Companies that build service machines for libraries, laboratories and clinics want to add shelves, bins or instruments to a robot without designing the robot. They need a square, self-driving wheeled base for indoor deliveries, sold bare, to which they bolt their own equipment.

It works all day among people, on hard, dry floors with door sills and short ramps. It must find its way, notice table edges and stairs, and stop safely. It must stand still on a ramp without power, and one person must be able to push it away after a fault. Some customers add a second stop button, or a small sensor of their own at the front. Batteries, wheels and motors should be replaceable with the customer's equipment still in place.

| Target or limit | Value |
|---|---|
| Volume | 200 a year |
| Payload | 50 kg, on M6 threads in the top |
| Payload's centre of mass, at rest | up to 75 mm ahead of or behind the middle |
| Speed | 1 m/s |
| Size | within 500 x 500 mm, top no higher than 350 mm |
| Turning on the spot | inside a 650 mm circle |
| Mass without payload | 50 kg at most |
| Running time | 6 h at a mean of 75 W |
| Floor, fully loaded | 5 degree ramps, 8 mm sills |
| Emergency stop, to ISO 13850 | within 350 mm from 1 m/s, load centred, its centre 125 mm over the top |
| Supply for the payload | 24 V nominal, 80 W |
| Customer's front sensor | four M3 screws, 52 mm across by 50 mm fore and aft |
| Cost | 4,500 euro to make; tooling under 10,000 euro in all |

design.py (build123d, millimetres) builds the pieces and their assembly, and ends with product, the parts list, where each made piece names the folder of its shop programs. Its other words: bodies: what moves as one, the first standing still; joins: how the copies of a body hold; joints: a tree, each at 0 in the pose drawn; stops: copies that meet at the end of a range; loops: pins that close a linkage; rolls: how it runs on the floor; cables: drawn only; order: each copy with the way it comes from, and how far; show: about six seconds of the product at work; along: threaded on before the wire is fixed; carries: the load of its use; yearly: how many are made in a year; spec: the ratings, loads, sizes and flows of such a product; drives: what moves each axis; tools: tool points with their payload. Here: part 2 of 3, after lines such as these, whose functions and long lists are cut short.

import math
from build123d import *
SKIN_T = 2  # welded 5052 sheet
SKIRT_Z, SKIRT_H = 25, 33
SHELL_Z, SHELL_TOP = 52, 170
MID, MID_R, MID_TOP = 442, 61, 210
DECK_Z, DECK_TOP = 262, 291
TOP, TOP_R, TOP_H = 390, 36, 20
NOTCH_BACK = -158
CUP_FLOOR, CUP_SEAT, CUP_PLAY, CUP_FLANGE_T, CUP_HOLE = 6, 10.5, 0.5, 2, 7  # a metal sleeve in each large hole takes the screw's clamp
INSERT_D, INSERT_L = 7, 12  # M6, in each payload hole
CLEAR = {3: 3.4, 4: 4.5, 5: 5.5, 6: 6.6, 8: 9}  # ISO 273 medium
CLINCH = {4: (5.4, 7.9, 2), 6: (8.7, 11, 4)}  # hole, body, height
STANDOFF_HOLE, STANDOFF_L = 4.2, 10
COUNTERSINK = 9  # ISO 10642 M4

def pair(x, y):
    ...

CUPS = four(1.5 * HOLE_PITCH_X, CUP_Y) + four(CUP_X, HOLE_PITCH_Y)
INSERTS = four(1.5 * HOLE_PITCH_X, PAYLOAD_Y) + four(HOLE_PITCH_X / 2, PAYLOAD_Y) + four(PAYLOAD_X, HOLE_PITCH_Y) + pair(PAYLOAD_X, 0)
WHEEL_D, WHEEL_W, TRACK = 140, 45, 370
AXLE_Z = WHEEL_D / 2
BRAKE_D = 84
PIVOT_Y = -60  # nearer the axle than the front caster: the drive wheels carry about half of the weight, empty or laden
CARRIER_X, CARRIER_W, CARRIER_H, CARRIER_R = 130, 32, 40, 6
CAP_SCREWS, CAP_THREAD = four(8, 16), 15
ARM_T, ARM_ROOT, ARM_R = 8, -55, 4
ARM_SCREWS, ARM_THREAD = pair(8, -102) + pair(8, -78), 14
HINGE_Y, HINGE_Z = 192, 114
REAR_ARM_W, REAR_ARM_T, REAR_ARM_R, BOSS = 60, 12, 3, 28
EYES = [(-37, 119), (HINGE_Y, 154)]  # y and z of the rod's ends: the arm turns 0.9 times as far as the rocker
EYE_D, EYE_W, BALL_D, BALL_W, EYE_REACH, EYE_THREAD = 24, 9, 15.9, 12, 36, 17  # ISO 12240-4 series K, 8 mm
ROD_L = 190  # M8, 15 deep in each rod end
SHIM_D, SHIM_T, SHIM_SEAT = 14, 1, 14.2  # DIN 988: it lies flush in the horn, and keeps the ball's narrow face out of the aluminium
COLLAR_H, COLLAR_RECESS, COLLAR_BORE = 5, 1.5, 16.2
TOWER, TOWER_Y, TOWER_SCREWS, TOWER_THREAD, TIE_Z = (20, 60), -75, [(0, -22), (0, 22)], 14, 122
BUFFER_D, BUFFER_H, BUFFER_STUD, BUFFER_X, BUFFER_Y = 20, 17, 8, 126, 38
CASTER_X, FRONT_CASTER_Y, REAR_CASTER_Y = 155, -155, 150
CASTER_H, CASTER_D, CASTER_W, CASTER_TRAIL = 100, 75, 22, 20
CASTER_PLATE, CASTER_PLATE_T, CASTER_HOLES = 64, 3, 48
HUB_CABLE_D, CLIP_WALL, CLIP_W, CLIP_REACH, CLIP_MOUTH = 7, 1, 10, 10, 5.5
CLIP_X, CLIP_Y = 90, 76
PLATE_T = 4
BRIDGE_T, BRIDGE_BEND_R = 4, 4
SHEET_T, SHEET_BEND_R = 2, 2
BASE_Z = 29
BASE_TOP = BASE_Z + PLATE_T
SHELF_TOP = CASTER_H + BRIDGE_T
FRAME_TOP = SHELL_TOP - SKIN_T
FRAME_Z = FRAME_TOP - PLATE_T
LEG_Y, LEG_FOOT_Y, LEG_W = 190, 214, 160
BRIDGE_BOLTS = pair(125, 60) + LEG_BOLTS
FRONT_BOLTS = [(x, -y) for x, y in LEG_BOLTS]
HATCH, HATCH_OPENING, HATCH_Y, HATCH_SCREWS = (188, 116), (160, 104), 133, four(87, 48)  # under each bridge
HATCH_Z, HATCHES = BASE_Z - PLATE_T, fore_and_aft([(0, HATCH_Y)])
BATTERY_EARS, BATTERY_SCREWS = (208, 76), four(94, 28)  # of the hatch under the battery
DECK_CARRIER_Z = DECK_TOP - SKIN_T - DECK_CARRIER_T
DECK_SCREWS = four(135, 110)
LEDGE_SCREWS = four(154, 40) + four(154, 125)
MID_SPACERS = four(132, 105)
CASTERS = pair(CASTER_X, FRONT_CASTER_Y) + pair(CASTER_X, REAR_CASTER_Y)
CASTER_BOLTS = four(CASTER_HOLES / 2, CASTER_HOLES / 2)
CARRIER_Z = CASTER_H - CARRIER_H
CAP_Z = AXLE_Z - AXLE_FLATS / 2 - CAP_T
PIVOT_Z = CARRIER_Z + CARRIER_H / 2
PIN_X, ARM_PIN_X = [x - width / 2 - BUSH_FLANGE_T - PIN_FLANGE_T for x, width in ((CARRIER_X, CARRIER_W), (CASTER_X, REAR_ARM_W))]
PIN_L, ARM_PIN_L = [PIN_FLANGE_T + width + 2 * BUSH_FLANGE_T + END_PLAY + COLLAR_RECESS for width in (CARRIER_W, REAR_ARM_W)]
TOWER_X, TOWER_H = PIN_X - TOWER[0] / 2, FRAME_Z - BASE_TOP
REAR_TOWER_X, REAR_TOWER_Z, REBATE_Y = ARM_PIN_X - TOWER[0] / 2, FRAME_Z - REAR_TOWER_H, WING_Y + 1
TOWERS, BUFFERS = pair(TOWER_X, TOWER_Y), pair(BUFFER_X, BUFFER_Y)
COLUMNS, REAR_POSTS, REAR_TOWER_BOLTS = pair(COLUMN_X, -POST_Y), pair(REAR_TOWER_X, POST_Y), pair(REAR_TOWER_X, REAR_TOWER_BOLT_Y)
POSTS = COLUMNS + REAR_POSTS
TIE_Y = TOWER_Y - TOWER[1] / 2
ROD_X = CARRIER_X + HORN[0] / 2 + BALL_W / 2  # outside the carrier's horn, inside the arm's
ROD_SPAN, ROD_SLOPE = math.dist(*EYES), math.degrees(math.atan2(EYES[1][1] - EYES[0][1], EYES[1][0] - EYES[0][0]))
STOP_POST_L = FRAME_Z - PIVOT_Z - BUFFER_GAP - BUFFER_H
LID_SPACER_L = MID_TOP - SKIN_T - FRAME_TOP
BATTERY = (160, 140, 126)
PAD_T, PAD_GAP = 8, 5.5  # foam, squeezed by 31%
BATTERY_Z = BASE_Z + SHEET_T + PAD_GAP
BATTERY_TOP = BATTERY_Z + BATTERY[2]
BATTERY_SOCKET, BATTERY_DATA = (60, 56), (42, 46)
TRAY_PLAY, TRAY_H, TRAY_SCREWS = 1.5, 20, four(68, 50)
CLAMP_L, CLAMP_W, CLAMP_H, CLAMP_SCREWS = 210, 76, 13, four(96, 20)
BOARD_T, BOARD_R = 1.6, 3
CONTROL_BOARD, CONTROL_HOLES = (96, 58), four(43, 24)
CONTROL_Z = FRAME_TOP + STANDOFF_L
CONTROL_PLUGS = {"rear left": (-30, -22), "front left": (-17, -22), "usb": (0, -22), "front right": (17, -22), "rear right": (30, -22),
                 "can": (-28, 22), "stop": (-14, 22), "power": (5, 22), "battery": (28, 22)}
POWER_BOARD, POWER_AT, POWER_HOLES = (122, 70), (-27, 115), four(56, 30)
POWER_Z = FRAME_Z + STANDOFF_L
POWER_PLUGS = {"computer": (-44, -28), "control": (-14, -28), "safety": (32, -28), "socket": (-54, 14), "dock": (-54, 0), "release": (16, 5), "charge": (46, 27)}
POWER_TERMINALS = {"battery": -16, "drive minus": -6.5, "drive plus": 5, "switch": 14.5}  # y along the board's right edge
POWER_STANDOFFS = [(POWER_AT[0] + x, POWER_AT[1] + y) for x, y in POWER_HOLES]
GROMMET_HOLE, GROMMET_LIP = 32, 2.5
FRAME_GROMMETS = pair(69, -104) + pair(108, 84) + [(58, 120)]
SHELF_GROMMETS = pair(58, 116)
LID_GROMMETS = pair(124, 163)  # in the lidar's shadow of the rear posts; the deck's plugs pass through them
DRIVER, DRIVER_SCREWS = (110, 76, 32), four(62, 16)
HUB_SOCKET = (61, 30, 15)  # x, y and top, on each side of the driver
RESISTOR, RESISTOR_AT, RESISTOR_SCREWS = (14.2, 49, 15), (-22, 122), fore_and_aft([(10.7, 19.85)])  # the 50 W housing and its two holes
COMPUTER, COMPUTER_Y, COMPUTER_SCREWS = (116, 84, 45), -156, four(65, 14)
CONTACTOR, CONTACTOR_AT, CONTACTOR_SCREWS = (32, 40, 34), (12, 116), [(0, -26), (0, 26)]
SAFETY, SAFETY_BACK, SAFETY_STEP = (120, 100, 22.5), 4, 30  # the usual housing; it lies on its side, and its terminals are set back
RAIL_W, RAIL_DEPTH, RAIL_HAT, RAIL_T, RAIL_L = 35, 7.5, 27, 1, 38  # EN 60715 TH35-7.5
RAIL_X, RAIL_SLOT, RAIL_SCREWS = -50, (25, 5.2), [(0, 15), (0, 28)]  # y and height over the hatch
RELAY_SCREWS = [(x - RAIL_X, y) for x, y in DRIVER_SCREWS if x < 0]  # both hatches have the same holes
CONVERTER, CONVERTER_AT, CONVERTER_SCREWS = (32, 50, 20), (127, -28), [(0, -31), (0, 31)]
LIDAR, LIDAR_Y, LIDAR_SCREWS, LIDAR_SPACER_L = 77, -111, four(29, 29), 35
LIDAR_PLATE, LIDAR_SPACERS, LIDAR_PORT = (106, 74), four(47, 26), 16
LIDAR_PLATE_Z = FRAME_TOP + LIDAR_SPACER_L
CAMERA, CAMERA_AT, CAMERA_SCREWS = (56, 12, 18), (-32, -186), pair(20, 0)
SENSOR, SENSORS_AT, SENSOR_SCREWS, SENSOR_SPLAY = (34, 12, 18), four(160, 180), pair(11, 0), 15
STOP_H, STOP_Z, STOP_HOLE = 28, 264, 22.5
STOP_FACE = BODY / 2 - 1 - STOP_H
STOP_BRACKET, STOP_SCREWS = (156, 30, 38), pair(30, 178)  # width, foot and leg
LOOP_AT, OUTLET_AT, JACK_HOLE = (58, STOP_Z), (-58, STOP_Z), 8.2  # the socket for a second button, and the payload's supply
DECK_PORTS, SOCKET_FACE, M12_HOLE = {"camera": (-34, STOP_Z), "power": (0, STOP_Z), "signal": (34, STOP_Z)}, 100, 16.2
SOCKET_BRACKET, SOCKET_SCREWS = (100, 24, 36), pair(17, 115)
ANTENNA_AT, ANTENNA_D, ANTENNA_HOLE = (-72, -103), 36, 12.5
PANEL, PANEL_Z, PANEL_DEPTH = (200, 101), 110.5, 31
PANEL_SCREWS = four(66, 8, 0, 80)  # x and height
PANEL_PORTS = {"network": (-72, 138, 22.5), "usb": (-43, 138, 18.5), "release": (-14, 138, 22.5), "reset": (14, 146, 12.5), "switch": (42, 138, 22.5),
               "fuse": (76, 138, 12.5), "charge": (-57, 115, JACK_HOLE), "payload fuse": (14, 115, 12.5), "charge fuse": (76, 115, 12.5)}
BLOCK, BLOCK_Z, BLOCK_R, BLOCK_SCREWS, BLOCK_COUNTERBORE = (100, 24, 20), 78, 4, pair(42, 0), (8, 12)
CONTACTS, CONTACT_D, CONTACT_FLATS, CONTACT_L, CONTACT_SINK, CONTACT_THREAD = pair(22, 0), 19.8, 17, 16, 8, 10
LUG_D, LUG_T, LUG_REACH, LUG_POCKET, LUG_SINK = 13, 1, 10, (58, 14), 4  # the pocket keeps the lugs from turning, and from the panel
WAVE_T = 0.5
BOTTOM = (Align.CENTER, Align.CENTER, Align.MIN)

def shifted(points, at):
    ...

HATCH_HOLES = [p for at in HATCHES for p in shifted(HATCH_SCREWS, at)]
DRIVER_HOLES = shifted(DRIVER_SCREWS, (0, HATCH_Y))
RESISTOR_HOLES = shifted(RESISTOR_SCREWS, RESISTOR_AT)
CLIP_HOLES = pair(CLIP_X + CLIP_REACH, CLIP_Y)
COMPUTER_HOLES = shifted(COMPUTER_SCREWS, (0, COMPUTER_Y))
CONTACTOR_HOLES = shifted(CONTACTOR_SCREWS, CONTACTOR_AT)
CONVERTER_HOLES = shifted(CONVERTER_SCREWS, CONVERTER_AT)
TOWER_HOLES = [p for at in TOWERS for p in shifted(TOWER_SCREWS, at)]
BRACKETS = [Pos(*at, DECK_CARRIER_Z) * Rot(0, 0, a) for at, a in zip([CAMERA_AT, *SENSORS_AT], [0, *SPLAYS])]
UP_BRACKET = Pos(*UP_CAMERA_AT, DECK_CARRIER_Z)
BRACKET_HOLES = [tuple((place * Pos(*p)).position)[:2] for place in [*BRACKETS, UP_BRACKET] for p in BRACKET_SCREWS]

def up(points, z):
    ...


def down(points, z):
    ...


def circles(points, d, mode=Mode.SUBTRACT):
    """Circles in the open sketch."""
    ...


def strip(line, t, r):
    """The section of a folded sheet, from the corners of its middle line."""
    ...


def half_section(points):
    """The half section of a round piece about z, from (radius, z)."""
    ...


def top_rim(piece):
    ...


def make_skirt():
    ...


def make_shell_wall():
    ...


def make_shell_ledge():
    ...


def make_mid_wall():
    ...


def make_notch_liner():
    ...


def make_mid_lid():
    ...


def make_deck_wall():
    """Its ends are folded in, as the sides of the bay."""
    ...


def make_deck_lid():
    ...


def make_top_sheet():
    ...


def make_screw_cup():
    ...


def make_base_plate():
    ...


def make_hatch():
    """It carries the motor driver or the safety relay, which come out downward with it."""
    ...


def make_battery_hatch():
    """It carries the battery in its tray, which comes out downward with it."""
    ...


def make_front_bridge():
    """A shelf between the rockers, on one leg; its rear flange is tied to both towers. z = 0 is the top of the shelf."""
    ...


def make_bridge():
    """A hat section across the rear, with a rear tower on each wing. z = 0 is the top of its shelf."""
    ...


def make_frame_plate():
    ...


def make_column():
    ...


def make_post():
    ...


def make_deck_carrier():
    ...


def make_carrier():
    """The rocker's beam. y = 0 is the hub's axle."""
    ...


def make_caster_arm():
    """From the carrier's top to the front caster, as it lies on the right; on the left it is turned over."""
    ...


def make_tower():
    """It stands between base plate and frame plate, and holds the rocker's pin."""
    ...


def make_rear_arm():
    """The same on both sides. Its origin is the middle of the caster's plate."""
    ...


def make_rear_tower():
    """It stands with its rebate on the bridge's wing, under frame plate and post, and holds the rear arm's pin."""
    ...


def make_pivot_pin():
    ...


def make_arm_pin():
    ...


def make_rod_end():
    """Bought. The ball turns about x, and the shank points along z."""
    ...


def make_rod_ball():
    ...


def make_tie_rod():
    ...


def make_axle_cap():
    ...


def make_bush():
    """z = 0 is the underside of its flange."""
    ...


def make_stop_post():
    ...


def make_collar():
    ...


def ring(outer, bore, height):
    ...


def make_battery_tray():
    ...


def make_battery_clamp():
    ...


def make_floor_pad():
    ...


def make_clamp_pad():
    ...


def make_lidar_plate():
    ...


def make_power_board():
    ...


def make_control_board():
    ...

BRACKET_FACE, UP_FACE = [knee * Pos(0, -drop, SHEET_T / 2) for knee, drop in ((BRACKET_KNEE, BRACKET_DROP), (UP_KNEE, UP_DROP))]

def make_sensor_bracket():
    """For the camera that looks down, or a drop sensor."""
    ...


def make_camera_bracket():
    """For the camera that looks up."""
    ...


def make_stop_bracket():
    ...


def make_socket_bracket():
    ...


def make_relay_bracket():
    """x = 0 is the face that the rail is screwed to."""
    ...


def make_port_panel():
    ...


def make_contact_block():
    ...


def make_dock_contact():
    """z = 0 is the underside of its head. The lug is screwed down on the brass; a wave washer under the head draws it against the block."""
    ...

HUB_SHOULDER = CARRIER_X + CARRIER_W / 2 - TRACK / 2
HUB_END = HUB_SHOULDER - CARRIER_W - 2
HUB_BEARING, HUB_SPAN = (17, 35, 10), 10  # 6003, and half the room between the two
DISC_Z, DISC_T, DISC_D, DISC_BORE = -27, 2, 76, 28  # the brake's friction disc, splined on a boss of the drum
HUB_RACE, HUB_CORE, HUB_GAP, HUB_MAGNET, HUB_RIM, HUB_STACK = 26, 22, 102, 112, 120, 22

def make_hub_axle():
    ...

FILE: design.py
def make_hub_stator():
    stack, tip = HUB_STACK / 2, HUB_GAP / 2
    half = [(HUB_CORE / 2, 6), (16, 6), (16, 3), (32, 3), (32, stack), (37, stack), (38, 15), (47, 15), (48, stack), (tip, stack)]
    with BuildPart() as piece:
        revolve(half_section(half + [(r, -z) for r, z in half[::-1]]), Axis.Z)
        with PolarLocations(tip - 6, 27):
            Box(16, 2, 32, mode=Mode.SUBTRACT)
    return piece.part


def make_hub_encoder():
    return ring(60, 32, BOARD_T)


def make_hub_brake():
    """Magnet, springs, armature and end plate, fixed to the axle. Without current the springs clamp the disc."""
    r, room, armature, plate, end = BRAKE_D / 2, DISC_D / 2 + 1, DISC_Z - 0.1, DISC_Z + DISC_T + 0.1, -WHEEL_W / 2 - 0.5
    with BuildPart() as piece:
        revolve(half_section([(10, HUB_SHOULDER), (r - 1, HUB_SHOULDER), (r, HUB_SHOULDER + 1), (r, end), (DISC_BORE / 2 + 1, end), (DISC_BORE / 2 + 1, plate),
                              (room, plate), (room, armature), (10, armature)]), Axis.Z)
    return piece.part


def make_hub_brake_disc():
    return ring(DISC_D, DISC_BORE, DISC_T)


def make_hub_inner_ring():
    return ring(HUB_RACE - 0.1, HUB_BEARING[0], HUB_BEARING[2])


def make_hub_outer_ring():
    return ring(HUB_BEARING[1], HUB_RACE, HUB_BEARING[2])


def make_hub_magnets():
    with BuildPart() as piece:
        add(ring(HUB_MAGNET, HUB_GAP + 1.2, HUB_STACK))
        with PolarLocations(HUB_GAP / 2, 30):
            Box(6, 1, HUB_STACK, align=BOTTOM, mode=Mode.SUBTRACT)
    return piece.part


def make_hub_drum():
    side, seat, out = WHEEL_W / 2, HUB_BEARING[1] / 2, HUB_SPAN + HUB_BEARING[2]
    cover = [(14, out), (seat, out), (seat, HUB_SPAN), (22, HUB_SPAN), (25, 18), (HUB_MAGNET / 2, 18)]
    rim = [(10.2, -out), (10.2, DISC_Z), (DISC_BORE / 2, DISC_Z), (DISC_BORE / 2, -side), (HUB_RIM / 2, -side), (HUB_RIM / 2, side), (0, side), (0, out + 0.5), (14, out + 0.5)]
    with BuildPart() as piece:
        revolve(half_section(rim + cover + [(r, -z) for r, z in cover[:0:-1]]), Axis.Z)
        with Locations((0, 0, side), (0, 0, -side)), PolarLocations(HUB_MAGNET / 2 - 4, 6):
            Cylinder(3, 3, mode=Mode.SUBTRACT)
    return piece.part


def make_hub_tyre():
    with BuildPart() as piece:
        Cylinder(WHEEL_D / 2, WHEEL_W)
        fillet(piece.edges().filter_by(GeomType.CIRCLE), 6)
        Hole(HUB_RIM / 2)
        with Locations((0, 0, -8), (0, 0, 8)):
            Torus(WHEEL_D / 2, 1.5, mode=Mode.SUBTRACT)
    return piece.part


# ================================================================ bought caster (z = 0 is its mounting face)
CASTER_AXLE = CASTER_D / 2 - CASTER_H
FORK_IN, FORK_T = CASTER_W / 2 + 1.5, 2.5


def make_caster_plate():
    with BuildPart() as piece:
        with BuildSketch():
            RectangleRounded(CASTER_PLATE, CASTER_PLATE, 6)
            circles(CASTER_BOLTS, CLEAR[6])
        extrude(amount=-CASTER_PLATE_T)
        revolve(half_section([(0, -3), (23, -3), (23, -9), (5, -9), (5, -15.1), (9, -15.1), (9, -18), (0, -18)]), Axis.Z)
    return piece.part


def make_caster_fork():
    with BuildPart() as piece:
        with BuildSketch(Plane.YZ.offset(FORK_IN)):
            Polygon((-18, -15), (CASTER_TRAIL - 9, CASTER_AXLE - 3), (CASTER_TRAIL + 9.5, CASTER_AXLE), (18, -15), align=None)
            circles([(CASTER_TRAIL, CASTER_AXLE)], 20, Mode.ADD)
        extrude(amount=FORK_T)
        with BuildSketch(Plane.YZ), Locations((CASTER_TRAIL, CASTER_AXLE)):
            Circle(4)
        extrude(amount=FORK_IN)
        with BuildSketch(Plane.YZ.offset(FORK_IN + FORK_T)), Locations((CASTER_TRAIL, CASTER_AXLE)):
            RegularPolygon(6.5, 6)
        extrude(amount=3)
        mirror(about=Plane.YZ)
        revolve(half_section([(5.05, -9), (24, -9), (24, -15), (5.05, -15)]), Axis.Z)
    return piece.part


def make_caster_wheel():
    side = CASTER_W / 2
    half = [(4.05, FORK_IN - 0.1), (9, FORK_IN - 0.1), (11, 4), (26, 4), (28, side), (CASTER_D / 2, side)]
    with BuildPart() as piece:
        revolve(half_section(half + [(r, -z) for r, z in half[::-1]]), Axis.Z)
        fillet(piece.edges().filter_by(GeomType.CIRCLE).group_by(SortBy.RADIUS)[-1], 4)
    return piece.part


# ================================================================ bought electrics (each stands on z = 0)
def housed(size, flange, screws, d):
    """A unit's case on its mounting flange."""
    with BuildPart(mode=Mode.PRIVATE) as piece:
        with BuildSketch():
            RectangleRounded(*size[:2], 2)
        extrude(amount=size[2])
        with BuildSketch():
            RectangleRounded(*flange, 2)
            circles(screws, CLEAR[d])
        extrude(amount=SHEET_T)
    return piece.part


def sockets(places, size):
    """Plugged sockets on the open part."""
    with Locations(*places):
        Box(*size)


def make_battery():
    with BuildPart() as piece:
        with BuildSketch():
            RectangleRounded(*BATTERY[:2], 6)
        extrude(amount=BATTERY[2])
        fillet(top_rim(piece), 3)
        sockets([(*BATTERY_SOCKET, BATTERY[2])], (9, 22, 16))  # XT90
        sockets([(*BATTERY_DATA, BATTERY[2])], (10, 6, 16))  # CAN of its management board
    return piece.part


def make_driver():
    """All its sockets face up, so that the leads pass the hatch opening straight."""
    w, l, h = DRIVER
    x, y, top = HUB_SOCKET
    with BuildPart() as piece:
        add(housed(DRIVER, (w + 26, 58), DRIVER_SCREWS, 4))
        with Locations((0, 0, h)), GridLocations(7, 0, 11, 1):
            Box(4, l, 12, mode=Mode.SUBTRACT)
        sockets([(*at, top / 2) for at in pair(x, y)], (12, 12, top))  # phases, encoder and brake of each hub
        sockets([(*at, h) for at in pair(49, -15)], (10, 38, 12))  # left: CAN, braking resistor, brake output; right: supply, stop input and brake supply
    return piece.part


def make_resistor():
    _, l, h = RESISTOR
    with BuildPart() as piece:
        add(housed(RESISTOR, (28, l), RESISTOR_SCREWS, 3))
        with Locations((0, 0, h)), GridLocations(3, 0, 3, 1):
            Box(1.5, l, 3, mode=Mode.SUBTRACT)
        sockets([(0, 0, 8)], (2, 72, 4))  # a solder tag at each end
    return piece.part


def make_computer():
    w, l, h = COMPUTER
    with BuildPart() as piece:
        add(housed(COMPUTER, (w + 26, l), COMPUTER_SCREWS, 4))
        with Locations((0, 0, h)), GridLocations(7, 0, 15, 1):
            Box(4, l, 16, mode=Mode.SUBTRACT)
        sockets([(x, 30, 26) for x, _ in pair(w / 2, 0)], (8, 22, 32))
    return piece.part


def make_contactor():
    with BuildPart() as piece:
        add(housed(CONTACTOR, (16, 64), CONTACTOR_SCREWS, 4))
        sockets([(CONTACTOR[0] / 2, y, 24) for y in (-10, 10)], (8, 10, 10))
        sockets([(0, -10, CONTACTOR[2])], (10, 6, 4))
    return piece.part


def make_rail():
    lip, hat, back = RAIL_DEPTH - RAIL_T / 2, (RAIL_HAT - RAIL_T) / 2, RAIL_T / 2
    with BuildPart() as piece:
        extrude(strip([(lip, -RAIL_W / 2), (lip, -hat), (back, -hat), (back, hat), (lip, hat), (lip, RAIL_W / 2)], RAIL_T, 0.8), amount=RAIL_L, dir=(0, 0, 1))
        with BuildSketch(Plane.YZ), Locations((0, RAIL_L / 2)):
            SlotOverall(*RAIL_SLOT, rotation=90)
        extrude(amount=RAIL_T, mode=Mode.SUBTRACT)
    return piece.part


def on_rail(depth, across, width, shoulder):
    """A housing whose foot hooks behind both lips of the rail. x = 0 is the rail's back."""
    front = SAFETY_BACK + depth
    half = [(RAIL_DEPTH, RAIL_W / 2), (RAIL_DEPTH - RAIL_T, RAIL_W / 2), (RAIL_DEPTH - RAIL_T, RAIL_W / 2 - 1.5), (SAFETY_BACK, RAIL_W / 2 - 1.5), (SAFETY_BACK, across / 2),
            (front - shoulder, across / 2), (front - shoulder, across / 4), (front, across / 4)]
    with BuildPart() as piece:
        with BuildSketch():
            Polygon(*[(x, -y) for x, y in half], *half[::-1], align=None)
        extrude(amount=width)
    return piece.part


def make_safety_relay():
    return on_rail(*SAFETY, SAFETY_STEP)


def make_end_stop():
    return on_rail(30, 46, 9.5, 15)


def make_cable_clip():
    """The cable runs along y and is pushed in from above; the screw stands toward +x."""
    r = HUB_CABLE_D / 2 + CLIP_WALL
    with BuildPart() as piece:
        with BuildSketch(Plane.XZ):
            Rectangle(CLIP_REACH + CLIP_W / 2, 2 * CLIP_WALL, align=Align.MIN)
            circles([(0, r)], 2 * r, Mode.ADD)
            circles([(0, r)], HUB_CABLE_D)
            with Locations((0, 2 * r)):
                Rectangle(CLIP_MOUTH, 2 * r, mode=Mode.SUBTRACT)
        extrude(amount=CLIP_W / 2, both=True)
        with Locations((CLIP_REACH, 0)):
            Hole(CLEAR[4] / 2)
    return piece.part


def make_ring_lug():
    with BuildPart() as piece:
        with BuildSketch():
            Circle(LUG_D / 2)
            Rectangle(LUG_REACH + 2, 5, align=(Align.MIN, Align.CENTER))
            Circle(CLEAR[4] / 2, mode=Mode.SUBTRACT)
        extrude(amount=LUG_T)
        with Locations((LUG_REACH, 0, LUG_T)):
            Cylinder(2, LUG_REACH, align=BOTTOM)
    return piece.part


def make_converter():
    return housed(CONVERTER, (16, CONVERTER[1] + 22), CONVERTER_SCREWS, 3)


def make_lidar():
    with BuildPart() as piece:
        with BuildSketch():
            RectangleRounded(LIDAR, LIDAR, 10)
        extrude(amount=18)
        chamfer(top_rim(piece), 2)
        revolve(half_section([(0, 18), (35, 18), (35, 21), (33.5, 21), (32, 35), (33, 35), (33, 37), (31, 39), (0, 39)]), Axis.Z)
        with Locations(*LIDAR_SCREWS):
            Cylinder(1.5, 7, align=BOTTOM, mode=Mode.SUBTRACT)
    return piece.part


def optical_unit(size, screws, lenses):
    """It looks along z from its back face."""
    w, deep, h = size
    with BuildPart() as piece:
        with BuildSketch():
            RectangleRounded(w, h, 5)
        extrude(amount=deep)
        with Locations((0, 0, deep)), GridLocations(15, 0, lenses, 1):
            Hole(4, 1)
        with Locations(*screws):
            Cylinder(1.5, 6, align=BOTTOM, mode=Mode.SUBTRACT)
    return piece.part


def make_camera():
    return optical_unit(CAMERA, CAMERA_SCREWS, 3)


def make_drop_sensor():
    return optical_unit(SENSOR, SENSOR_SCREWS, 2)


def round_unit(profile):
    """A round bought part, from (radius, z); z = 0 is the face that it bears on."""
    with BuildPart() as piece:
        revolve(half_section([(0, profile[0][1]), *profile, (0, profile[-1][1])]), Axis.Z)
    return piece.part


STOP_DEPTH, SWITCH_DEPTH, SOCKET_DEPTH, FUSE_DEPTH, LOOP_DEPTH, ANTENNA_STUD = 32, 34, 24, 36, 14, 12


def make_stop_button():
    return round_unit([(11, -STOP_DEPTH), (11, 0), (15, 0), (15, 7), (9, 7), (9, 16), (17, 17), (17, 23), (14, 26), (8, STOP_H)])


def make_rotary_switch():
    with BuildPart() as piece:
        add(round_unit([(11, -SWITCH_DEPTH), (11, 0), (15, 0), (15, 6), (12, 8), (12, 11)]))
        with Locations((0, 0, 11)):
            Box(7, 24, 12, align=BOTTOM)
    return piece.part


def make_push_button():
    return round_unit([(6, -SOCKET_DEPTH), (6, 0), (7.5, 0), (7, 2), (4.5, 2), (4.5, 4)])

def panel_socket(d, mouth):
    with BuildPart() as piece:
        add(round_unit([(d / 2, -SOCKET_DEPTH), (d / 2, 0), (d / 2 + 2.5, 0), (d / 2 + 2, 3)]))
        Box(*mouth, 24, mode=Mode.SUBTRACT)
    return piece.part


def make_network_socket():
    return panel_socket(22, (11.8, 9))  # RJ45


def make_usb_socket():
    return panel_socket(18, (12.5, 5.1))  # USB A


def make_jack():
    with BuildPart() as piece:
        add(round_unit([(3.25, -13), (3.25, -8), (4, -8), (4, 0), (5, 0), (5, 2)]))
        with Locations((0, 0, 2)):
            Hole(2.8, 9)
    return piece.part


def make_fuse_holder():
    return round_unit([(6, -FUSE_DEPTH), (6, 0), (8.5, 0), (8.5, 3), (7.5, 3), (7.5, 13), (6.5, 14)])


def make_loop_socket():
    return round_unit([(4, -LOOP_DEPTH), (4, 0), (5, 0), (5, 16), (4, 17)])  # with its bridging plug


M12_DEPTH, M12_FLANGE, M12_THREAD, M12_PLUG_L = 16, 3, 8, 44  # IEC 61076-2


def make_outlet():
    """Its contacts are live, and so sunk in."""
    with BuildPart() as piece:
        add(round_unit([(8, -M12_DEPTH), (8, 0), (10, 0), (10, M12_FLANGE), (7.5, M12_FLANGE), (7.5, M12_FLANGE + M12_THREAD)]))
        with BuildSketch(Plane.XY.offset(M12_FLANGE + M12_THREAD)):
            Circle(6)
            Circle(4.1, mode=Mode.SUBTRACT)
            with PolarLocations(2.5, 4, 45):
                Circle(0.8)
        extrude(amount=-M12_THREAD, mode=Mode.SUBTRACT)
    return piece.part


def make_deck_socket():
    return round_unit([(8, -M12_DEPTH), (8, 0), (10, 0), (10, M12_FLANGE), (6, M12_FLANGE), (6, M12_FLANGE + M12_THREAD)])


def make_deck_plug():
    """z = 0 is the mouth of its coupling nut."""
    with BuildPart() as piece:
        add(round_unit([(7.5, 0), (8, 0.5), (8, 12), (7, 12), (7, M12_PLUG_L - 12), (5.5, M12_PLUG_L)]))
        Cylinder(6, M12_THREAD + 2, align=BOTTOM, mode=Mode.SUBTRACT)
    return piece.part


def make_buffer():
    return round_unit([(3, -BUFFER_STUD), (3, 0), (BUFFER_D / 2, 0), (BUFFER_D / 2, BUFFER_H)])


def make_antenna():
    return round_unit([(6, -ANTENNA_STUD), (6, 0), (ANTENNA_D / 2, 0), (ANTENNA_D / 2, 9), (16, 13), (12, 15)])


def grommet(t):
    """z = 0 is the underside of the sheet."""
    r, lip, bore = GROMMET_HOLE / 2, GROMMET_LIP, GROMMET_HOLE / 2 - GROMMET_LIP
    with BuildPart() as piece:
        revolve(half_section([(bore, -2), (r + lip, -2), (r + lip, 0), (r, 0), (r, t), (r + lip, t), (r + lip, t + 2), (bore, t + 2)]), Axis.Z)
    return piece.part


# ================================================================ fasteners
def screw(d, length, head, height, key, dome):
    with BuildPart() as piece:
        add(round_unit([(d / 2, -length), (d / 2, 0), (head / 2, 0), (head / 2, height - dome), (head / 2 - dome, height)]))
        with BuildSketch(Plane.XY.offset(height)):
            RegularPolygon(key / 2, 6, major_radius=False)
        extrude(amount=-height / 2, mode=Mode.SUBTRACT)
    return piece.part


def cap_screw(d, length):
    head, key = {3: (5.5, 2.5), 4: (7, 3), 6: (10, 5), 8: (13, 6)}[d]
    return screw(d, length, head, d, key, d / 10)


def button_screw(d, length):
    head, height, key = {3: (5.7, 1.65, 2), 4: (7.6, 2.2, 2.5), 6: (10.5, 3.3, 4)}[d]
    return screw(d, length, head, height, key, 0.7 * height)


def countersunk_screw(length):
    with BuildPart() as piece:
        add(round_unit([(2, -length), (2, 2 - COUNTERSINK / 2), (COUNTERSINK / 2, 0)]))
        with BuildSketch():
            RegularPolygon(1.25, 6, major_radius=False)
        extrude(amount=-2, mode=Mode.SUBTRACT)
    return piece.part


def clinch_nut(d):
    hole, body, height = CLINCH[d]
    with BuildPart() as piece:
        add(round_unit([(hole / 2, -0.9), (hole / 2, 0), (body / 2, 0), (body / 2, height)]))
        Hole(d / 2)
    return piece.part


def threaded_insert():
    with BuildPart() as piece:
        add(round_unit([(INSERT_D / 2, -INSERT_L), (INSERT_D / 2, 0)]))
        Hole(3)
    return piece.part


def nut(d, flats, height):
    with BuildPart() as piece:
        with BuildSketch():
            RegularPolygon(flats / 2, 6, major_radius=False)
            Circle(d / 2, mode=Mode.SUBTRACT)
        extrude(amount=height)
    return piece.part


SPACER_STUD, SPACER_THREAD = 6, 9


def spacer(d, flats, length):
    with BuildPart() as piece:
        with BuildSketch():
            RegularPolygon(flats / 2, 6, major_radius=False)
        extrude(amount=length)
        with Locations((0, 0, -SPACER_STUD)):
            Cylinder(d / 2, SPACER_STUD, align=BOTTOM)
        with Locations((0, 0, length)):
            Hole(d / 2, SPACER_THREAD)
    return piece.part


# ================================================================ assembly
def rear(points, y):
    """Places on a face that looks to the rear, from x and height."""
    return [Location(Plane((x, y, z), (-1, 0, 0), (0, 1, 0))) for x, z in points]


def behind(points, y):
    """Places on a face that looks to the front."""
    return [Location(Plane((x, y, z), (1, 0, 0), (0, -1, 0))) for x, z in points]


def port(name):
    return [PANEL_PORTS[name][:2]]


def from_behind(seat, points):
    """Places for the screws that hold a sensor to its bracket."""
    return [seat * place for place in down(points, -SHEET_T)]


def put(places, piece):
    return [place * piece for place in places]


PANEL_FACE = LEG_Y + SHEET_T
BLOCK_FACE = PANEL_FACE + BLOCK[2]
HUBS = [Pos(s * TRACK / 2, 0, AXLE_Z) * Rot(0, s * 90, 0) for s in (-1, 1)]
HUB_BEARINGS = [hub * Pos(0, 0, z) for hub in HUBS for z in (-HUB_SPAN - HUB_BEARING[2], HUB_SPAN)]
CARRIERS = pair(CARRIER_X, 0)
PINS, ARM_PINS = [[Pos(s * x, y, z) * Rot(0, s * 90, 0) for s in (-1, 1)] for x, y, z in ((PIN_X, PIVOT_Y, PIVOT_Z), (ARM_PIN_X, HINGE_Y, HINGE_Z))]
PIN_ENDS = [place * Pos(0, 0, length - COLLAR_RECESS + COLLAR_H) for places, length in ((PINS, PIN_L), (ARM_PINS, ARM_PIN_L)) for place in places]
BUSHES = [Pos(x + s * width / 2, y, z) * Rot(0, s * 90, 0) for middle, width, y, z in ((CARRIER_X, CARRIER_W, PIVOT_Y, PIVOT_Z), (CASTER_X, REAR_ARM_W, HINGE_Y, HINGE_Z))
          for x in (-middle, middle) for s in (-1, 1)]
ROD_ENDS = [Pos(s * ROD_X, *eye) * Rot(ROD_SLOPE + turn, 0, 0) for s in (-1, 1) for eye, turn in zip(EYES, (-90, 90))]
ROD_SCREWS = [Pos(s * (ROD_X + out * BALL_W / 2), *eye) * Rot(0, s * out * 90, 0) for s in (-1, 1) for eye, out in zip(EYES, (1, -1))]
TIES = pair(TOWER_X, TIE_Z)
CASTER_FIXINGS = [p for at in CASTERS for p in shifted(CASTER_BOLTS, at)]
CAMERA_SEATS, SENSOR_SEATS = [BRACKETS[0] * BRACKET_FACE, UP_BRACKET * UP_FACE], [place * BRACKET_FACE for place in BRACKETS[1:]]
LUG_FACE = PANEL_FACE + LUG_SINK
BLOCK_FIXINGS, CONTACT_PLACES = shifted(BLOCK_SCREWS, (0, BLOCK_Z)), shifted(CONTACTS, (0, BLOCK_Z))
FUSES = port("fuse") + port("charge fuse") + port("payload fuse")
DECK_SOCKETS = dict(zip(DECK_PORTS, behind(DECK_PORTS.values(), SOCKET_FACE)))
DECK_PLUGS = {name: place * Pos(0, 0, M12_FLANGE + 1) for name, place in DECK_SOCKETS.items()}
ON_RAIL = Pos(RAIL_X, -HATCH_Y, BASE_Z)

if __name__ == "__main__":
    m3x6, m4x6, m4x8 = button_screw(3, 6), button_screw(4, 6), button_screw(4, 8)
    m6x12, m6x16, m8x16 = button_screw(6, 12), button_screw(6, 16), cap_screw(8, 16)
    clinch_m6, standoff, m22_nut, m12_nut, m8_nut = clinch_nut(6), ring(STANDOFF_HOLE, 3, STANDOFF_L), ring(28, 22, 6), nut(12, 18, 6), nut(8, 13, 4)
    switch, fuse_holder, deck_socket, deck_plug = make_rotary_switch(), make_fuse_holder(), make_deck_socket(), make_deck_plug()
    assembly = Compound(children=[
        Pos(0, 0, BASE_Z) * make_base_plate(),  # Base plate-1
        Pos(0, 0, SKIRT_Z) * make_skirt(),  # Skirt-1
        Pos(0, 0, SHELF_TOP) * make_bridge(),  # Bridge-1
        Pos(0, 0, SHELF_TOP) * make_front_bridge(),  # Front bridge-1
        *put(up(BRIDGE_BOLTS + FRONT_BOLTS, BASE_TOP + BRIDGE_T), clinch_m6),  # Foot nut
        *put(down(BRIDGE_BOLTS + FRONT_BOLTS, BASE_Z), m6x12),  # Foot bolt
        *put(up(TOWERS, BASE_TOP), make_tower()),  # Tower
        *put(down(TOWER_HOLES, BASE_Z) + up(TOWER_HOLES, FRAME_TOP), m6x16),  # Tower bolt
        *put(behind(TIES, TIE_Y - BRIDGE_T), clinch_m6),  # Tie nut
        *put(rear(TIES, TIE_Y + TOWER[1]), cap_screw(6, 70)),  # Tie bolt
        *put(up(pair(REAR_TOWER_X, 0), REAR_TOWER_Z), make_rear_tower()),  # Rear tower
        *put(down(REAR_POSTS + REAR_TOWER_BOLTS, CASTER_H) + up(REAR_TOWER_BOLTS, FRAME_TOP), m8x16),  # Rear tower bolt
        *put(up(CASTERS, CASTER_H), make_caster_plate()),  # Caster plate
        *put(up(CASTERS, CASTER_H), make_caster_fork()),  # Caster fork
        *put([Pos(x, y + CASTER_TRAIL, CASTER_D / 2) * Rot(0, 90, 0) for x, y in CASTERS], make_caster_wheel()),  # Caster wheel
        *put(down(CASTER_FIXINGS, CASTER_H - CASTER_PLATE_T), m6x12),  # Caster bolt
        *put(up(COLUMNS, SHELF_TOP), make_column()),  # Column
        *put(down(COLUMNS, CASTER_H), m8x16),  # Column bolt
        *put(HUBS, make_hub_axle()),  # Hub axle
        *put(HUBS, make_hub_stator()),  # Hub stator
        *put([hub * Pos(0, 0, 3) for hub in HUBS], make_hub_encoder()),  # Hub encoder
        *put(HUBS, make_hub_brake()),  # Hub brake
        *put([hub * Pos(0, 0, DISC_Z) for hub in HUBS], make_hub_brake_disc()),  # Hub brake disc
        *put(HUB_BEARINGS, make_hub_inner_ring()),  # Hub inner ring
        *put(HUB_BEARINGS, make_hub_outer_ring()),  # Hub outer ring
        *put([hub * Pos(0, 0, -HUB_STACK / 2) for hub in HUBS], make_hub_magnets()),  # Hub magnets
        *put(HUBS, make_hub_drum()),  # Hub drum
        *put(HUBS, make_hub_tyre()),  # Hub tyre
        *put(up(CARRIERS, CARRIER_Z), make_carrier()),  # Carrier
        *put(up(CARRIERS, CAP_Z), make_axle_cap()),  # Axle cap
        *put(down([p for at in CARRIERS for p in shifted(CAP_SCREWS, at)], CAP_Z), cap_screw(6, 20)),  # Cap screw
        *put([Pos(0, 0, CASTER_H + ARM_T) * Rot(0, 180, 0), Pos(0, 0, CASTER_H)], make_caster_arm()),  # Caster arm
        *put(up([p for at in CARRIERS for p in shifted(ARM_SCREWS, at)], CASTER_H + ARM_T), cap_screw(6, 20)),  # Arm screw
        *put(BUSHES, make_bush()),  # Bush
        *put(PINS, make_pivot_pin()),  # Pivot pin
        *put(up(CASTERS[2:], CASTER_H), make_rear_arm()),  # Rear arm
        *put(ARM_PINS, make_arm_pin()),  # Arm pin
        *put([end * Pos(0, 0, (ROD_SPAN + ROD_L) / 2) for end in ROD_ENDS[::2]], make_tie_rod()),  # Tie rod
        *put([end * Pos(0, 0, EYE_REACH) for end in ROD_ENDS], m8_nut),  # Rod nut
        *put(ROD_ENDS, make_rod_end()),  # Rod end
        *put(ROD_ENDS, make_rod_ball()),  # Rod ball
        *put([head * Pos(0, 0, -BALL_W - SHIM_T) for head in ROD_SCREWS], ring(SHIM_D, 8, SHIM_T)),  # Rod shim
        *put(ROD_SCREWS, cap_screw(8, 25)),  # Rod screw
        *put([end * Rot(180, 0, 0) for end in PIN_ENDS], make_collar()),  # Collar
        *put(PIN_ENDS, m6x16),  # Pivot bolt
        *put(up(BUFFERS, BASE_TOP) + down(BUFFERS, FRAME_Z - STOP_POST_L), make_buffer()),  # Buffer
        *put(up(BUFFERS, FRAME_Z - STOP_POST_L), make_stop_post()),  # Stop post
        Pos(0, 0, FRAME_Z) * make_frame_plate(),  # Frame plate-1
        *put(up(BUFFERS, FRAME_TOP), m6x12),  # Stop bolt
        *put(up(POSTS, FRAME_TOP), make_post()),  # Post
        *put(up(FRAME_GROMMETS, FRAME_Z), grommet(PLATE_T)),  # Frame grommet
        *put(up(SHELF_GROMMETS, CASTER_H), grommet(BRIDGE_T)),  # Shelf grommet
        Pos(0, 0, HATCH_Z) * make_battery_hatch(),  # Battery hatch-1
        *put(down(BATTERY_SCREWS, HATCH_Z), countersunk_screw(12)),  # Battery screw
        Pos(0, 0, BASE_Z) * make_battery_tray(),  # Battery tray-1
        *put(up(TRAY_SCREWS, BASE_Z + SHEET_T), m4x6),  # Tray screw
        Pos(0, 0, BASE_Z + SHEET_T) * make_floor_pad(),  # Floor pad-1
        Pos(0, 0, BATTERY_Z) * make_battery(),  # Battery-1
        Pos(0, 0, FRAME_TOP - PAD_T) * make_clamp_pad(),  # Clamp pad-1
        Pos(0, 0, FRAME_TOP) * make_battery_clamp(),  # Battery clamp-1
        *put(up(CLAMP_SCREWS, FRAME_TOP + SHEET_T), m4x6),  # Clamp screw
        *put(up(CONTROL_HOLES, FRAME_TOP), standoff),  # Control standoff
        Pos(0, 0, CONTROL_Z) * make_control_board(),  # Control board-1
        *put(up(POWER_STANDOFFS, FRAME_Z), standoff),  # Power standoff
        Pos(*POWER_AT, POWER_Z) * make_power_board(),  # Power board-1
        *put(up(CONTROL_HOLES, CONTROL_Z + BOARD_T) + up(POWER_STANDOFFS, POWER_Z + BOARD_T), m3x6),  # Board screw
        Pos(*CONVERTER_AT, FRAME_TOP) * make_converter(),  # Converter-1
        *put(up(CONVERTER_HOLES, FRAME_TOP + SHEET_T), m3x6),  # Converter screw
        *put([Pos(x, y, BASE_TOP) * Rot(0, 0, 180 * (x < 0)) for x, y in pair(CLIP_X, CLIP_Y)], make_cable_clip()),  # Cable clip
        *put(up(CLIP_HOLES, BASE_TOP + 2 * CLIP_WALL), m4x6),  # Clip screw
        *put(up(HATCHES, HATCH_Z), make_hatch()),  # Hatch
        *put(down(HATCH_HOLES, HATCH_Z), countersunk_screw(8)),  # Hatch screw
        Pos(0, HATCH_Y, BASE_Z) * make_driver(),  # Motor driver-1
        *put(up(DRIVER_HOLES, BASE_Z + SHEET_T), m4x6),  # Driver screw
        ON_RAIL * make_relay_bracket(),  # Relay bracket-1
        *put([ON_RAIL * place for place in up(RELAY_SCREWS, BRIDGE_T)], m4x8),  # Relay screw
        ON_RAIL * make_rail(),  # DIN rail-1
        *put([ON_RAIL * Pos(RAIL_T, y, z) * Rot(0, 90, 0) for y, z in RAIL_SCREWS], m4x6),  # Rail screw
        ON_RAIL * make_safety_relay(),  # Safety relay-1
        ON_RAIL * Pos(0, 0, SAFETY[2]) * make_end_stop(),  # End stop-1
        Pos(*RESISTOR_AT, SHELF_TOP) * make_resistor(),  # Braking resistor-1
        *put(up(RESISTOR_HOLES, SHELF_TOP + SHEET_T), m3x6),  # Resistor screw
        Pos(0, COMPUTER_Y, SHELF_TOP) * make_computer(),  # Computer-1
        Pos(*CONTACTOR_AT, SHELF_TOP) * make_contactor(),  # Contactor-1
        *put(up(COMPUTER_HOLES + CONTACTOR_HOLES, SHELF_TOP + SHEET_T), m4x6),  # Shelf screw
        *put(up(shifted(LIDAR_SPACERS, (0, LIDAR_Y)), FRAME_TOP), spacer(3, 5.5, LIDAR_SPACER_L)),  # Lidar spacer
        Pos(0, LIDAR_Y, LIDAR_PLATE_Z) * make_lidar_plate(),  # Lidar plate-1
        Pos(0, LIDAR_Y, LIDAR_PLATE_Z + SHEET_T) * make_lidar(),  # Lidar-1
        *put(down(shifted(LIDAR_SCREWS, (0, LIDAR_Y)), LIDAR_PLATE_Z), m3x6),  # Lidar screw
        *put(up(shifted(LIDAR_SPACERS, (0, LIDAR_Y)), LIDAR_PLATE_Z + SHEET_T), m3x6),  # Plate screw
        Pos(*ANTENNA_AT, LIDAR_PLATE_Z + SHEET_T) * make_antenna(),  # Antenna-1
        *put(down([ANTENNA_AT], LIDAR_PLATE_Z), m12_nut),  # Antenna nut
        *put(rear([(0, PANEL_Z)], LEG_Y), make_port_panel()),  # Port panel
        *put(rear(PANEL_SCREWS, PANEL_FACE), m4x6),  # Panel screw
        *put(rear(port("fuse"), PANEL_FACE), fuse_holder),  # Fuse holder
        *put(rear(port("charge fuse"), PANEL_FACE), fuse_holder),  # Charge fuse
        *put(rear(port("payload fuse"), PANEL_FACE), fuse_holder),  # Payload fuse
        *put(rear(port("switch"), PANEL_FACE), switch),  # Main switch
        *put(rear(port("release"), PANEL_FACE), switch),  # Release switch
        *put(rear(port("network"), PANEL_FACE), make_network_socket()),  # Network socket
        *put(behind(port("switch") + port("release") + port("network"), LEG_Y) + behind([(0, STOP_Z)], STOP_FACE - SHEET_T), m22_nut),  # Ring nut
        *put(rear(port("usb"), PANEL_FACE), make_usb_socket()),  # USB socket
        *put(behind(port("usb"), LEG_Y), ring(23, 18, 5)),  # USB nut
        *put(rear(port("reset"), PANEL_FACE), make_push_button()),  # Reset button
        *put(behind(port("reset") + FUSES, LEG_Y), m12_nut),  # Panel nut
        *put(rear(port("charge"), PANEL_FACE), make_jack()),  # Charge socket
        *put(behind(port("charge"), LEG_Y) + behind([LOOP_AT], STOP_FACE - SHEET_T), m8_nut),  # Socket nut
        *put(rear([(0, BLOCK_Z)], PANEL_FACE), make_contact_block()),  # Contact block
        *put(behind(BLOCK_FIXINGS, LEG_Y), clinch_nut(4)),  # Block nut
        *put(rear(BLOCK_FIXINGS, BLOCK_FACE - BLOCK_COUNTERBORE[1]), cap_screw(4, 12)),  # Block screw
        *put(rear(CONTACT_PLACES, BLOCK_FACE - CONTACT_SINK), ring(16, 8.4, WAVE_T)),  # Contact washer
        *put(rear(CONTACT_PLACES, BLOCK_FACE - CONTACT_SINK + WAVE_T), make_dock_contact()),  # Dock contact
        *put([place * Rot(0, 0, a) for place, a in zip(behind(CONTACT_PLACES, LUG_FACE), (0, 180))], make_ring_lug()),  # Ring lug
        *put(behind(CONTACT_PLACES, LUG_FACE - LUG_T), cap_screw(4, 8)),  # Terminal screw
        Pos(0, 0, SHELL_Z) * make_shell_wall(),  # Shell wall-1
        Pos(0, 0, FRAME_TOP) * make_shell_ledge(),  # Shell ledge-1
        *put(up(LEDGE_SCREWS, SHELL_TOP), m4x6),  # Ledge screw
        *put(up(MID_SPACERS, FRAME_TOP), spacer(4, 7, LID_SPACER_L)),  # Lid spacer
        Pos(0, 0, SHELL_TOP) * make_mid_wall(),  # Mid wall-1
        Pos(0, NOTCH_BACK, SHELL_TOP) * make_notch_liner(),  # Notch liner-1
        Pos(0, 0, MID_TOP - SKIN_T) * make_mid_lid(),  # Mid lid-1
        *put(up(MID_SPACERS, MID_TOP), m4x8),  # Lid screw
        *put(up(LID_GROMMETS, MID_TOP - SKIN_T), grommet(SKIN_T)),  # Lid grommet
        Pos(0, 0, DECK_CARRIER_Z) * make_deck_carrier(),  # Deck carrier-1
        *put(down(CUPS, DECK_CARRIER_Z), clinch_m6),  # Deck nut
        *put(BRACKETS, make_sensor_bracket()),  # Sensor bracket
        UP_BRACKET * make_camera_bracket(),  # Camera bracket-1
        *put(CAMERA_SEATS, make_camera()),  # Depth camera
        *put([place for seat in CAMERA_SEATS for place in from_behind(seat, CAMERA_SCREWS)], m3x6),  # Camera screw
        *put(SENSOR_SEATS, make_drop_sensor()),  # Drop sensor
        *put([place for seat in SENSOR_SEATS for place in from_behind(seat, SENSOR_SCREWS)], m3x6),  # Sensor screw
        Pos(0, 0, DECK_CARRIER_Z) * make_stop_bracket(),  # Stop bracket-1
        *put(rear([(0, STOP_Z)], STOP_FACE), make_stop_button()),  # Stop button
        *put(rear([LOOP_AT], STOP_FACE), make_loop_socket()),  # Loop socket
        *put(rear([OUTLET_AT], STOP_FACE), make_outlet()),  # Payload socket
        Pos(0, 0, DECK_CARRIER_Z) * make_socket_bracket(),  # Socket bracket-1
        DECK_SOCKETS["camera"] * deck_socket,  # Camera socket-1
        DECK_SOCKETS["power"] * deck_socket,  # Power socket-1
        DECK_SOCKETS["signal"] * deck_socket,  # Signal socket-1
        *put(rear(DECK_PORTS.values(), SOCKET_FACE + SHEET_T) + behind([OUTLET_AT], STOP_FACE - SHEET_T), nut(16, 20, 4)),  # Lock nut
        DECK_PLUGS["camera"] * deck_plug,  # Camera plug-1
        DECK_PLUGS["power"] * deck_plug,  # Power plug-1
        DECK_PLUGS["signal"] * deck_plug,  # Signal plug-1

        *put(down(BRACKET_HOLES + STOP_SCREWS + SOCKET_SCREWS, DECK_CARRIER_Z - SHEET_T), m4x6),  # Bracket screw
        *put(up(POSTS, DECK_TOP - SKIN_T), m8x16),  # Post bolt
        Pos(0, 0, DECK_Z) * make_deck_wall(),  # Deck wall-1
        Pos(0, 0, DECK_TOP - SKIN_T) * make_deck_lid(),  # Deck lid-1
        *put(up(DECK_SCREWS, DECK_TOP), m4x6),  # Deck screw
        Pos(0, 0, DECK_TOP) * make_top_sheet(),  # Top sheet-1
        *put(up(CUPS, DECK_TOP), make_screw_cup()),  # Screw cup
        *put(up(INSERTS, DECK_TOP + TOP_H), threaded_insert()),  # Payload insert
        *put(up(CUPS, DECK_TOP + CUP_FLOOR + CUP_FLANGE_T), button_screw(6, 20)),  # Top screw
    ])


# ================================================================ product
def copies(name, last, first=1):
    return [f"{name}-{n}" for n in range(first, last + 1)]


def made(name, material, finish, *threads, **more):
    return {name: {"folder": name.lower().replace(" ", "_"), "material": material, "finish": finish, **({"threads": list(threads)} if threads else {}), **more}}


def bought(name, finish, material, grams, *threads):
    return {"bought": name, "finish": finish, "material": material, "grams": grams, **({"threads": list(threads)} if threads else {})}


def thread(male, d, pitch, z0, z1, at=(0, 0)):
    return {"male": male, "d": d, "pitch": pitch, "from": [*at, z0], "to": [*at, z1]}


def standard(size, *names, **more):
    return {name: {"bought": size, **more} for name in names}


def joined(many, one, how):
    return [[copy, one, how] for copy in many]


def step(names, way, travel):
    return {"put": [names] if isinstance(names, str) else names, "from": way, "travel": travel}


def group(name, first, *steps):
    return {"group": name, "steps": [{"put": [first]}, *steps]}


def cable(d, colour, *corners, bodies=()):
    """A lead through these corners, each rounded to a little over three diameters. bodies: what its first points are fast to."""
    corners, points = [Vector(*c) for c in corners], []
    ways = [(b - a).normalized() for a, b in zip(corners, corners[1:])]
    points.append((corners[0], ways[0]))
    for corner, a, b in zip(corners[1:], ways, ways[1:]):
        reach = 3.2 * d * math.tan(math.radians(a.get_angle(b)) / 2)
        points += [(corner - a * reach, a), (corner + b * reach, b)]
    points.append((corners[-1], ways[-1]))
    points = [p for p, before in zip(points, [None, *points]) if not before or (p[0] - before[0]).length > 1]
    on = [*bodies, *["frame"] * len(points)]
    return {"d": d, "finish": f"{colour} rubber", "through": [[body, [round(v, 2) for v in p], [round(v, 3) for v in way]] for body, (p, way) in zip(on, points)]}


ALU, BAR, STEEL, SHEET, SCREW_STOCK = "aluminium 5052-H32", "aluminium 6061-T6", "mild steel S235", "steel DC01", "free-cutting steel 11SMnPb30"
WHITE, BLACK, ZINC = "#e8e6e8 paint", "#19191b paint", "zinc steel"
HUB = "servo hub motor 140 mm, 24 V 200 W, 8.5 N m, with spring-applied brake 5 N m, 24 V 7 W, Hall sensors and 1024-line encoder, IP65"
CASTER = "swivel plate caster 75 mm, 100 high, trail 20, polyurethane tread, ball races, 50 kg"
ROD_END = "rod end 8 mm with female thread M8, ISO 12240-4 series K, maintenance-free, 10 kN"
CODINGS = {"Camera": "X-coded, four shielded pairs", "Power": "T-coded, 63 V 12 A", "Signal": "A-coded, twelve poles"}
FUSE_RATINGS = {"Fuse holder": 30, "Charge fuse": 7.5, "Payload fuse": 5}
UP, DOWN, REAR, FRONT, LEFT, RIGHT = [0, 0, 1], [0, 0, -1], [0, 1, 0], [0, -1, 0], [-1, 0, 0], [1, 0, 0]
SIDES = {"left": 1, "right": 2}
CORNERS = {"front left": 1, "front right": 2, "rear left": 3, "rear right": 4}


def hub_fixed(n):
    return [f"Hub axle-{n}", f"Hub stator-{n}", f"Hub encoder-{n}", f"Hub brake-{n}", *copies("Hub inner ring", 2 * n, 2 * n - 1)]


def hub_turning(n):
    return [f"Hub drum-{n}", f"Hub magnets-{n}", f"Hub tyre-{n}", f"Hub brake disc-{n}", *copies("Hub outer ring", 2 * n, 2 * n - 1)]


def rocker(n):
    return [f"Carrier-{n}", f"Axle cap-{n}", f"Caster arm-{n}", f"Caster plate-{n}", *copies("Bush", 2 * n, 2 * n - 1), *hub_fixed(n),
            f"Rod ball-{2 * n - 1}", f"Rod shim-{2 * n - 1}", f"Rod screw-{2 * n - 1}", *[copy for name in ("Cap screw", "Arm screw", "Caster bolt") for copy in copies(name, 4 * n, 4 * n - 3)]]


def rear_arm(n):
    return [f"Rear arm-{n}", f"Caster plate-{n + 2}", f"Rod ball-{2 * n}", f"Rod shim-{2 * n}", f"Rod screw-{2 * n}", *copies("Bush", 2 * n + 4, 2 * n + 3), *copies("Caster bolt", 4 * n + 8, 4 * n + 5)]


def tie_rod(n):
    return [f"Tie rod-{n}", *copies("Rod end", 2 * n, 2 * n - 1), *copies("Rod nut", 2 * n, 2 * n - 1)]


def caster_steps(n):
    return [step([f"Caster {part}-{n}" for part in ("plate", "fork", "wheel")], DOWN, 110), step(copies("Caster bolt", 4 * n, 4 * n - 3), DOWN, 115)]


def tower_steps(tower, pin_name, n):
    name = f"{tower.lower()} {n}"
    return [group(name, f"{tower}-{n}", step(f"{pin_name}-{n}", [LEFT, RIGHT][n - 1], 25)), step(f"@{name}", UP, 30)]


def rocker_steps(side, n):
    out = [LEFT, RIGHT][n - 1]
    return [
        group(f"{side} rocker", f"Carrier-{n}", step(f"Bush-{2 * n - 1}", LEFT, 20), step(f"Bush-{2 * n}", RIGHT, 20),
              step(f"Caster arm-{n}", UP, 10), step(copies("Arm screw", 4 * n, 4 * n - 3), UP, 25)),
        {"put": [f"@{side} rocker"], "path": [[45 * v for v in out], [0, 0, 120]]},
        step(f"Collar-{n}", out, 80), step(f"Pivot bolt-{n}", out, 90), *caster_steps(n)]


def looks(place):
    return [round(v, 4) for v in Plane(place).z_dir]


def rear_arm_steps(side, n):
    """The rod is screwed to the arm on the bench; as the arm slides onto its pin, the rod's front end meets the carrier's horn."""
    out, inward = [LEFT, RIGHT][::[1, -1][n - 1]]
    ends = [s for k in (2 * n - 1, 2 * n) for way in [[-v for v in looks(ROD_ENDS[k - 1])]] for s in (step(f"Rod nut-{k}", way, 25), step([f"Rod end-{k}", f"Rod ball-{k}"], way, 20))]
    return [
        group(f"{side} tie rod", f"Tie rod-{n}", *ends),
        group(f"{side} rear arm", f"Rear arm-{n}", step(f"Bush-{2 * n + 3}", LEFT, 20), step(f"Bush-{2 * n + 4}", RIGHT, 20),
              step(f"Rod shim-{2 * n}", inward, 30), step(f"@{side} tie rod", inward, 40), step(f"Rod screw-{2 * n}", inward, 45)),
        step(f"Rod shim-{2 * n - 1}", out, 30),
        {"put": [f"@{side} rear arm"], "path": [[75 * v for v in out], [0, 0, 120]]},
        step(f"Collar-{n + 2}", out, 60), step([f"Pivot bolt-{n + 2}", f"Rod screw-{2 * n - 1}"], out, 100), *caster_steps(n + 2)]


def sensor_steps(bracket, seat, unit, screws):
    """The unit is screwed to its bracket, and this under the deck carrier."""
    name, look = unit.lower().replace("-", " "), looks(seat)
    return [group(name, bracket, step(unit, look, 15), step(screws, [-v for v in look], 40)), step(f"@{name}", DOWN, 15)]


def hub_steps(n):
    return [step(hub_fixed(n) + hub_turning(n), DOWN, 125), step(f"Axle cap-{n}", DOWN, 70), step(copies("Cap screw", 4 * n, 4 * n - 3), DOWN, 80)]


PLUG_Z = POWER_Z + BOARD_T + 10  # where the leads leave the plugs of both boards


def power_plug(name, z, aside=0):
    """The first two corners of a lead that rises from a plug of the power board to height z."""
    x, y = shifted([POWER_PLUGS[name]], POWER_AT)[0]
    return (x, y + aside, PLUG_Z), (x, y + aside, z)


def control_plug(name, z):
    return (*CONTROL_PLUGS[name], PLUG_Z), (*CONTROL_PLUGS[name], z)


def terminal(name):
    return (POWER_AT[0] + POWER_BOARD[0] / 2, POWER_AT[1] + POWER_TERMINALS[name], PLUG_Z)


def at_port(name, depth, dx=0, dz=0):
    x, z, _ = PANEL_PORTS[name]
    return (x + dx, PANEL_FACE - depth, z + dz)


def drop(x, y, top, bottom):
    return (x, y, top), (x, y, bottom)


def hub_cable(side, s):
    """Three phases, Hall sensors, encoder and brake. Its first bow gives the slack for the rocker, its last for lowering the hatch."""
    end, x, z = s * (TRACK / 2 + HUB_END), s * CLIP_X, BASE_TOP + CLIP_WALL + HUB_CABLE_D / 2
    plug = drop(s * HUB_SOCKET[0], HATCH_Y + HUB_SOCKET[1], 88, BASE_Z + HUB_SOCKET[2])
    return cable(HUB_CABLE_D, "black", (end, 0, AXLE_Z), (s * 89, 0, AXLE_Z), (x, 52, z), (x, 92, z), *plug, bodies=[f"{side} rocker"] * 2)


def battery_cable(colour, y, out, back, *onward):
    """A lead from the battery's plug, with a bight that lets the battery come out before it is unplugged."""
    x, z = BATTERY_SOCKET[0], 186
    return cable(4.5, colour, (x, y, BATTERY_TOP + 8), (x, y, z), (out, y, z), (out, back, z), *onward)


LANE_X, RELAY_ROW = 85, 42  # leads run forward between battery and towers; the relay's terminals lie so far from its middle


def into_relay(lane, row, top):
    """The last corners of a lead that drops to the safety relay's near (1) or far (-1) row of terminals."""
    shoulder = RAIL_X + SAFETY_BACK + SAFETY[0] - SAFETY_STEP
    x, y, z = shoulder + 10 + 3.5 * lane, row * RELAY_ROW - HATCH_Y, 48 - 5 * lane
    return [*drop(x, y, top, z), (shoulder, y, z)]


def past_tower(lane):
    """From the rear shelf to the relay's near row."""
    z = 156 - 5 * lane
    return [(LANE_X, 72, z), (LANE_X, RELAY_ROW - HATCH_Y, z), *into_relay(lane, 1, z)]


def from_frame(lane, z):
    """From height z over the frame plate, down through it and under the front shelf to the relay's far row."""
    return [*drop(63 + 4 * lane, -98, z, 88), *into_relay(lane, -1, 88)]


def to_computer(z):
    """From the rear shelf along the left lane, and over the front bridge's flange."""
    return [(-LANE_X, 60, z), (-LANE_X, -112, z), (-LANE_X, -129, z - 14), (-62, -129, z - 14)]


def from_sensor(seat):
    """The first two corners of a lead that leaves the back of a camera or a drop sensor."""
    return seat.position, (seat * Pos(0, 0, -20)).position


def at_deck_socket(name, dx, dz, y):
    """The last two corners of a lead on the deck, which comes to the back of its socket from y."""
    x, z = DECK_PORTS[name]
    return (x + dx, y, z + dz), (x + dx, SOCKET_FACE + M12_DEPTH, z + dz)


def from_deck_plug(name, s, core, bow, place, lane_z):
    """One of a plug's two leads: a slack bow under the deck carrier's window, then back to the left (-1) or right (1) grommet and down to lane_z."""
    (x, z), y = DECK_PORTS[name], SOCKET_FACE - M12_FLANGE - 1 - M12_PLUG_L
    z, (gx, gy) = z + 2 * core, (LID_GROMMETS[1][0] + 0.45 * place, LID_GROMMETS[1][1] + place)
    return [(x, y, z), (x, bow, z), (s * (gx + 6 + place / 2), bow + 30, z), (s * (gx + 6 + place / 2), 135, z), *drop(s * gx, gy, z, lane_z)]


def at_lug(s):
    x = s * (CONTACTS[1][0] - LUG_REACH)
    return (x, 165, BLOCK_Z), (x, LUG_FACE - LUG_T - LUG_REACH, BLOCK_Z)


def at_brake(s):
    """The last two corners of a lead to the brake's cores, which part from the hub's cable at its plug."""
    return drop(s * (HUB_SOCKET[0] + 3), HATCH_Y + HUB_SOCKET[1] + 5, 68, BASE_Z + HUB_SOCKET[2])
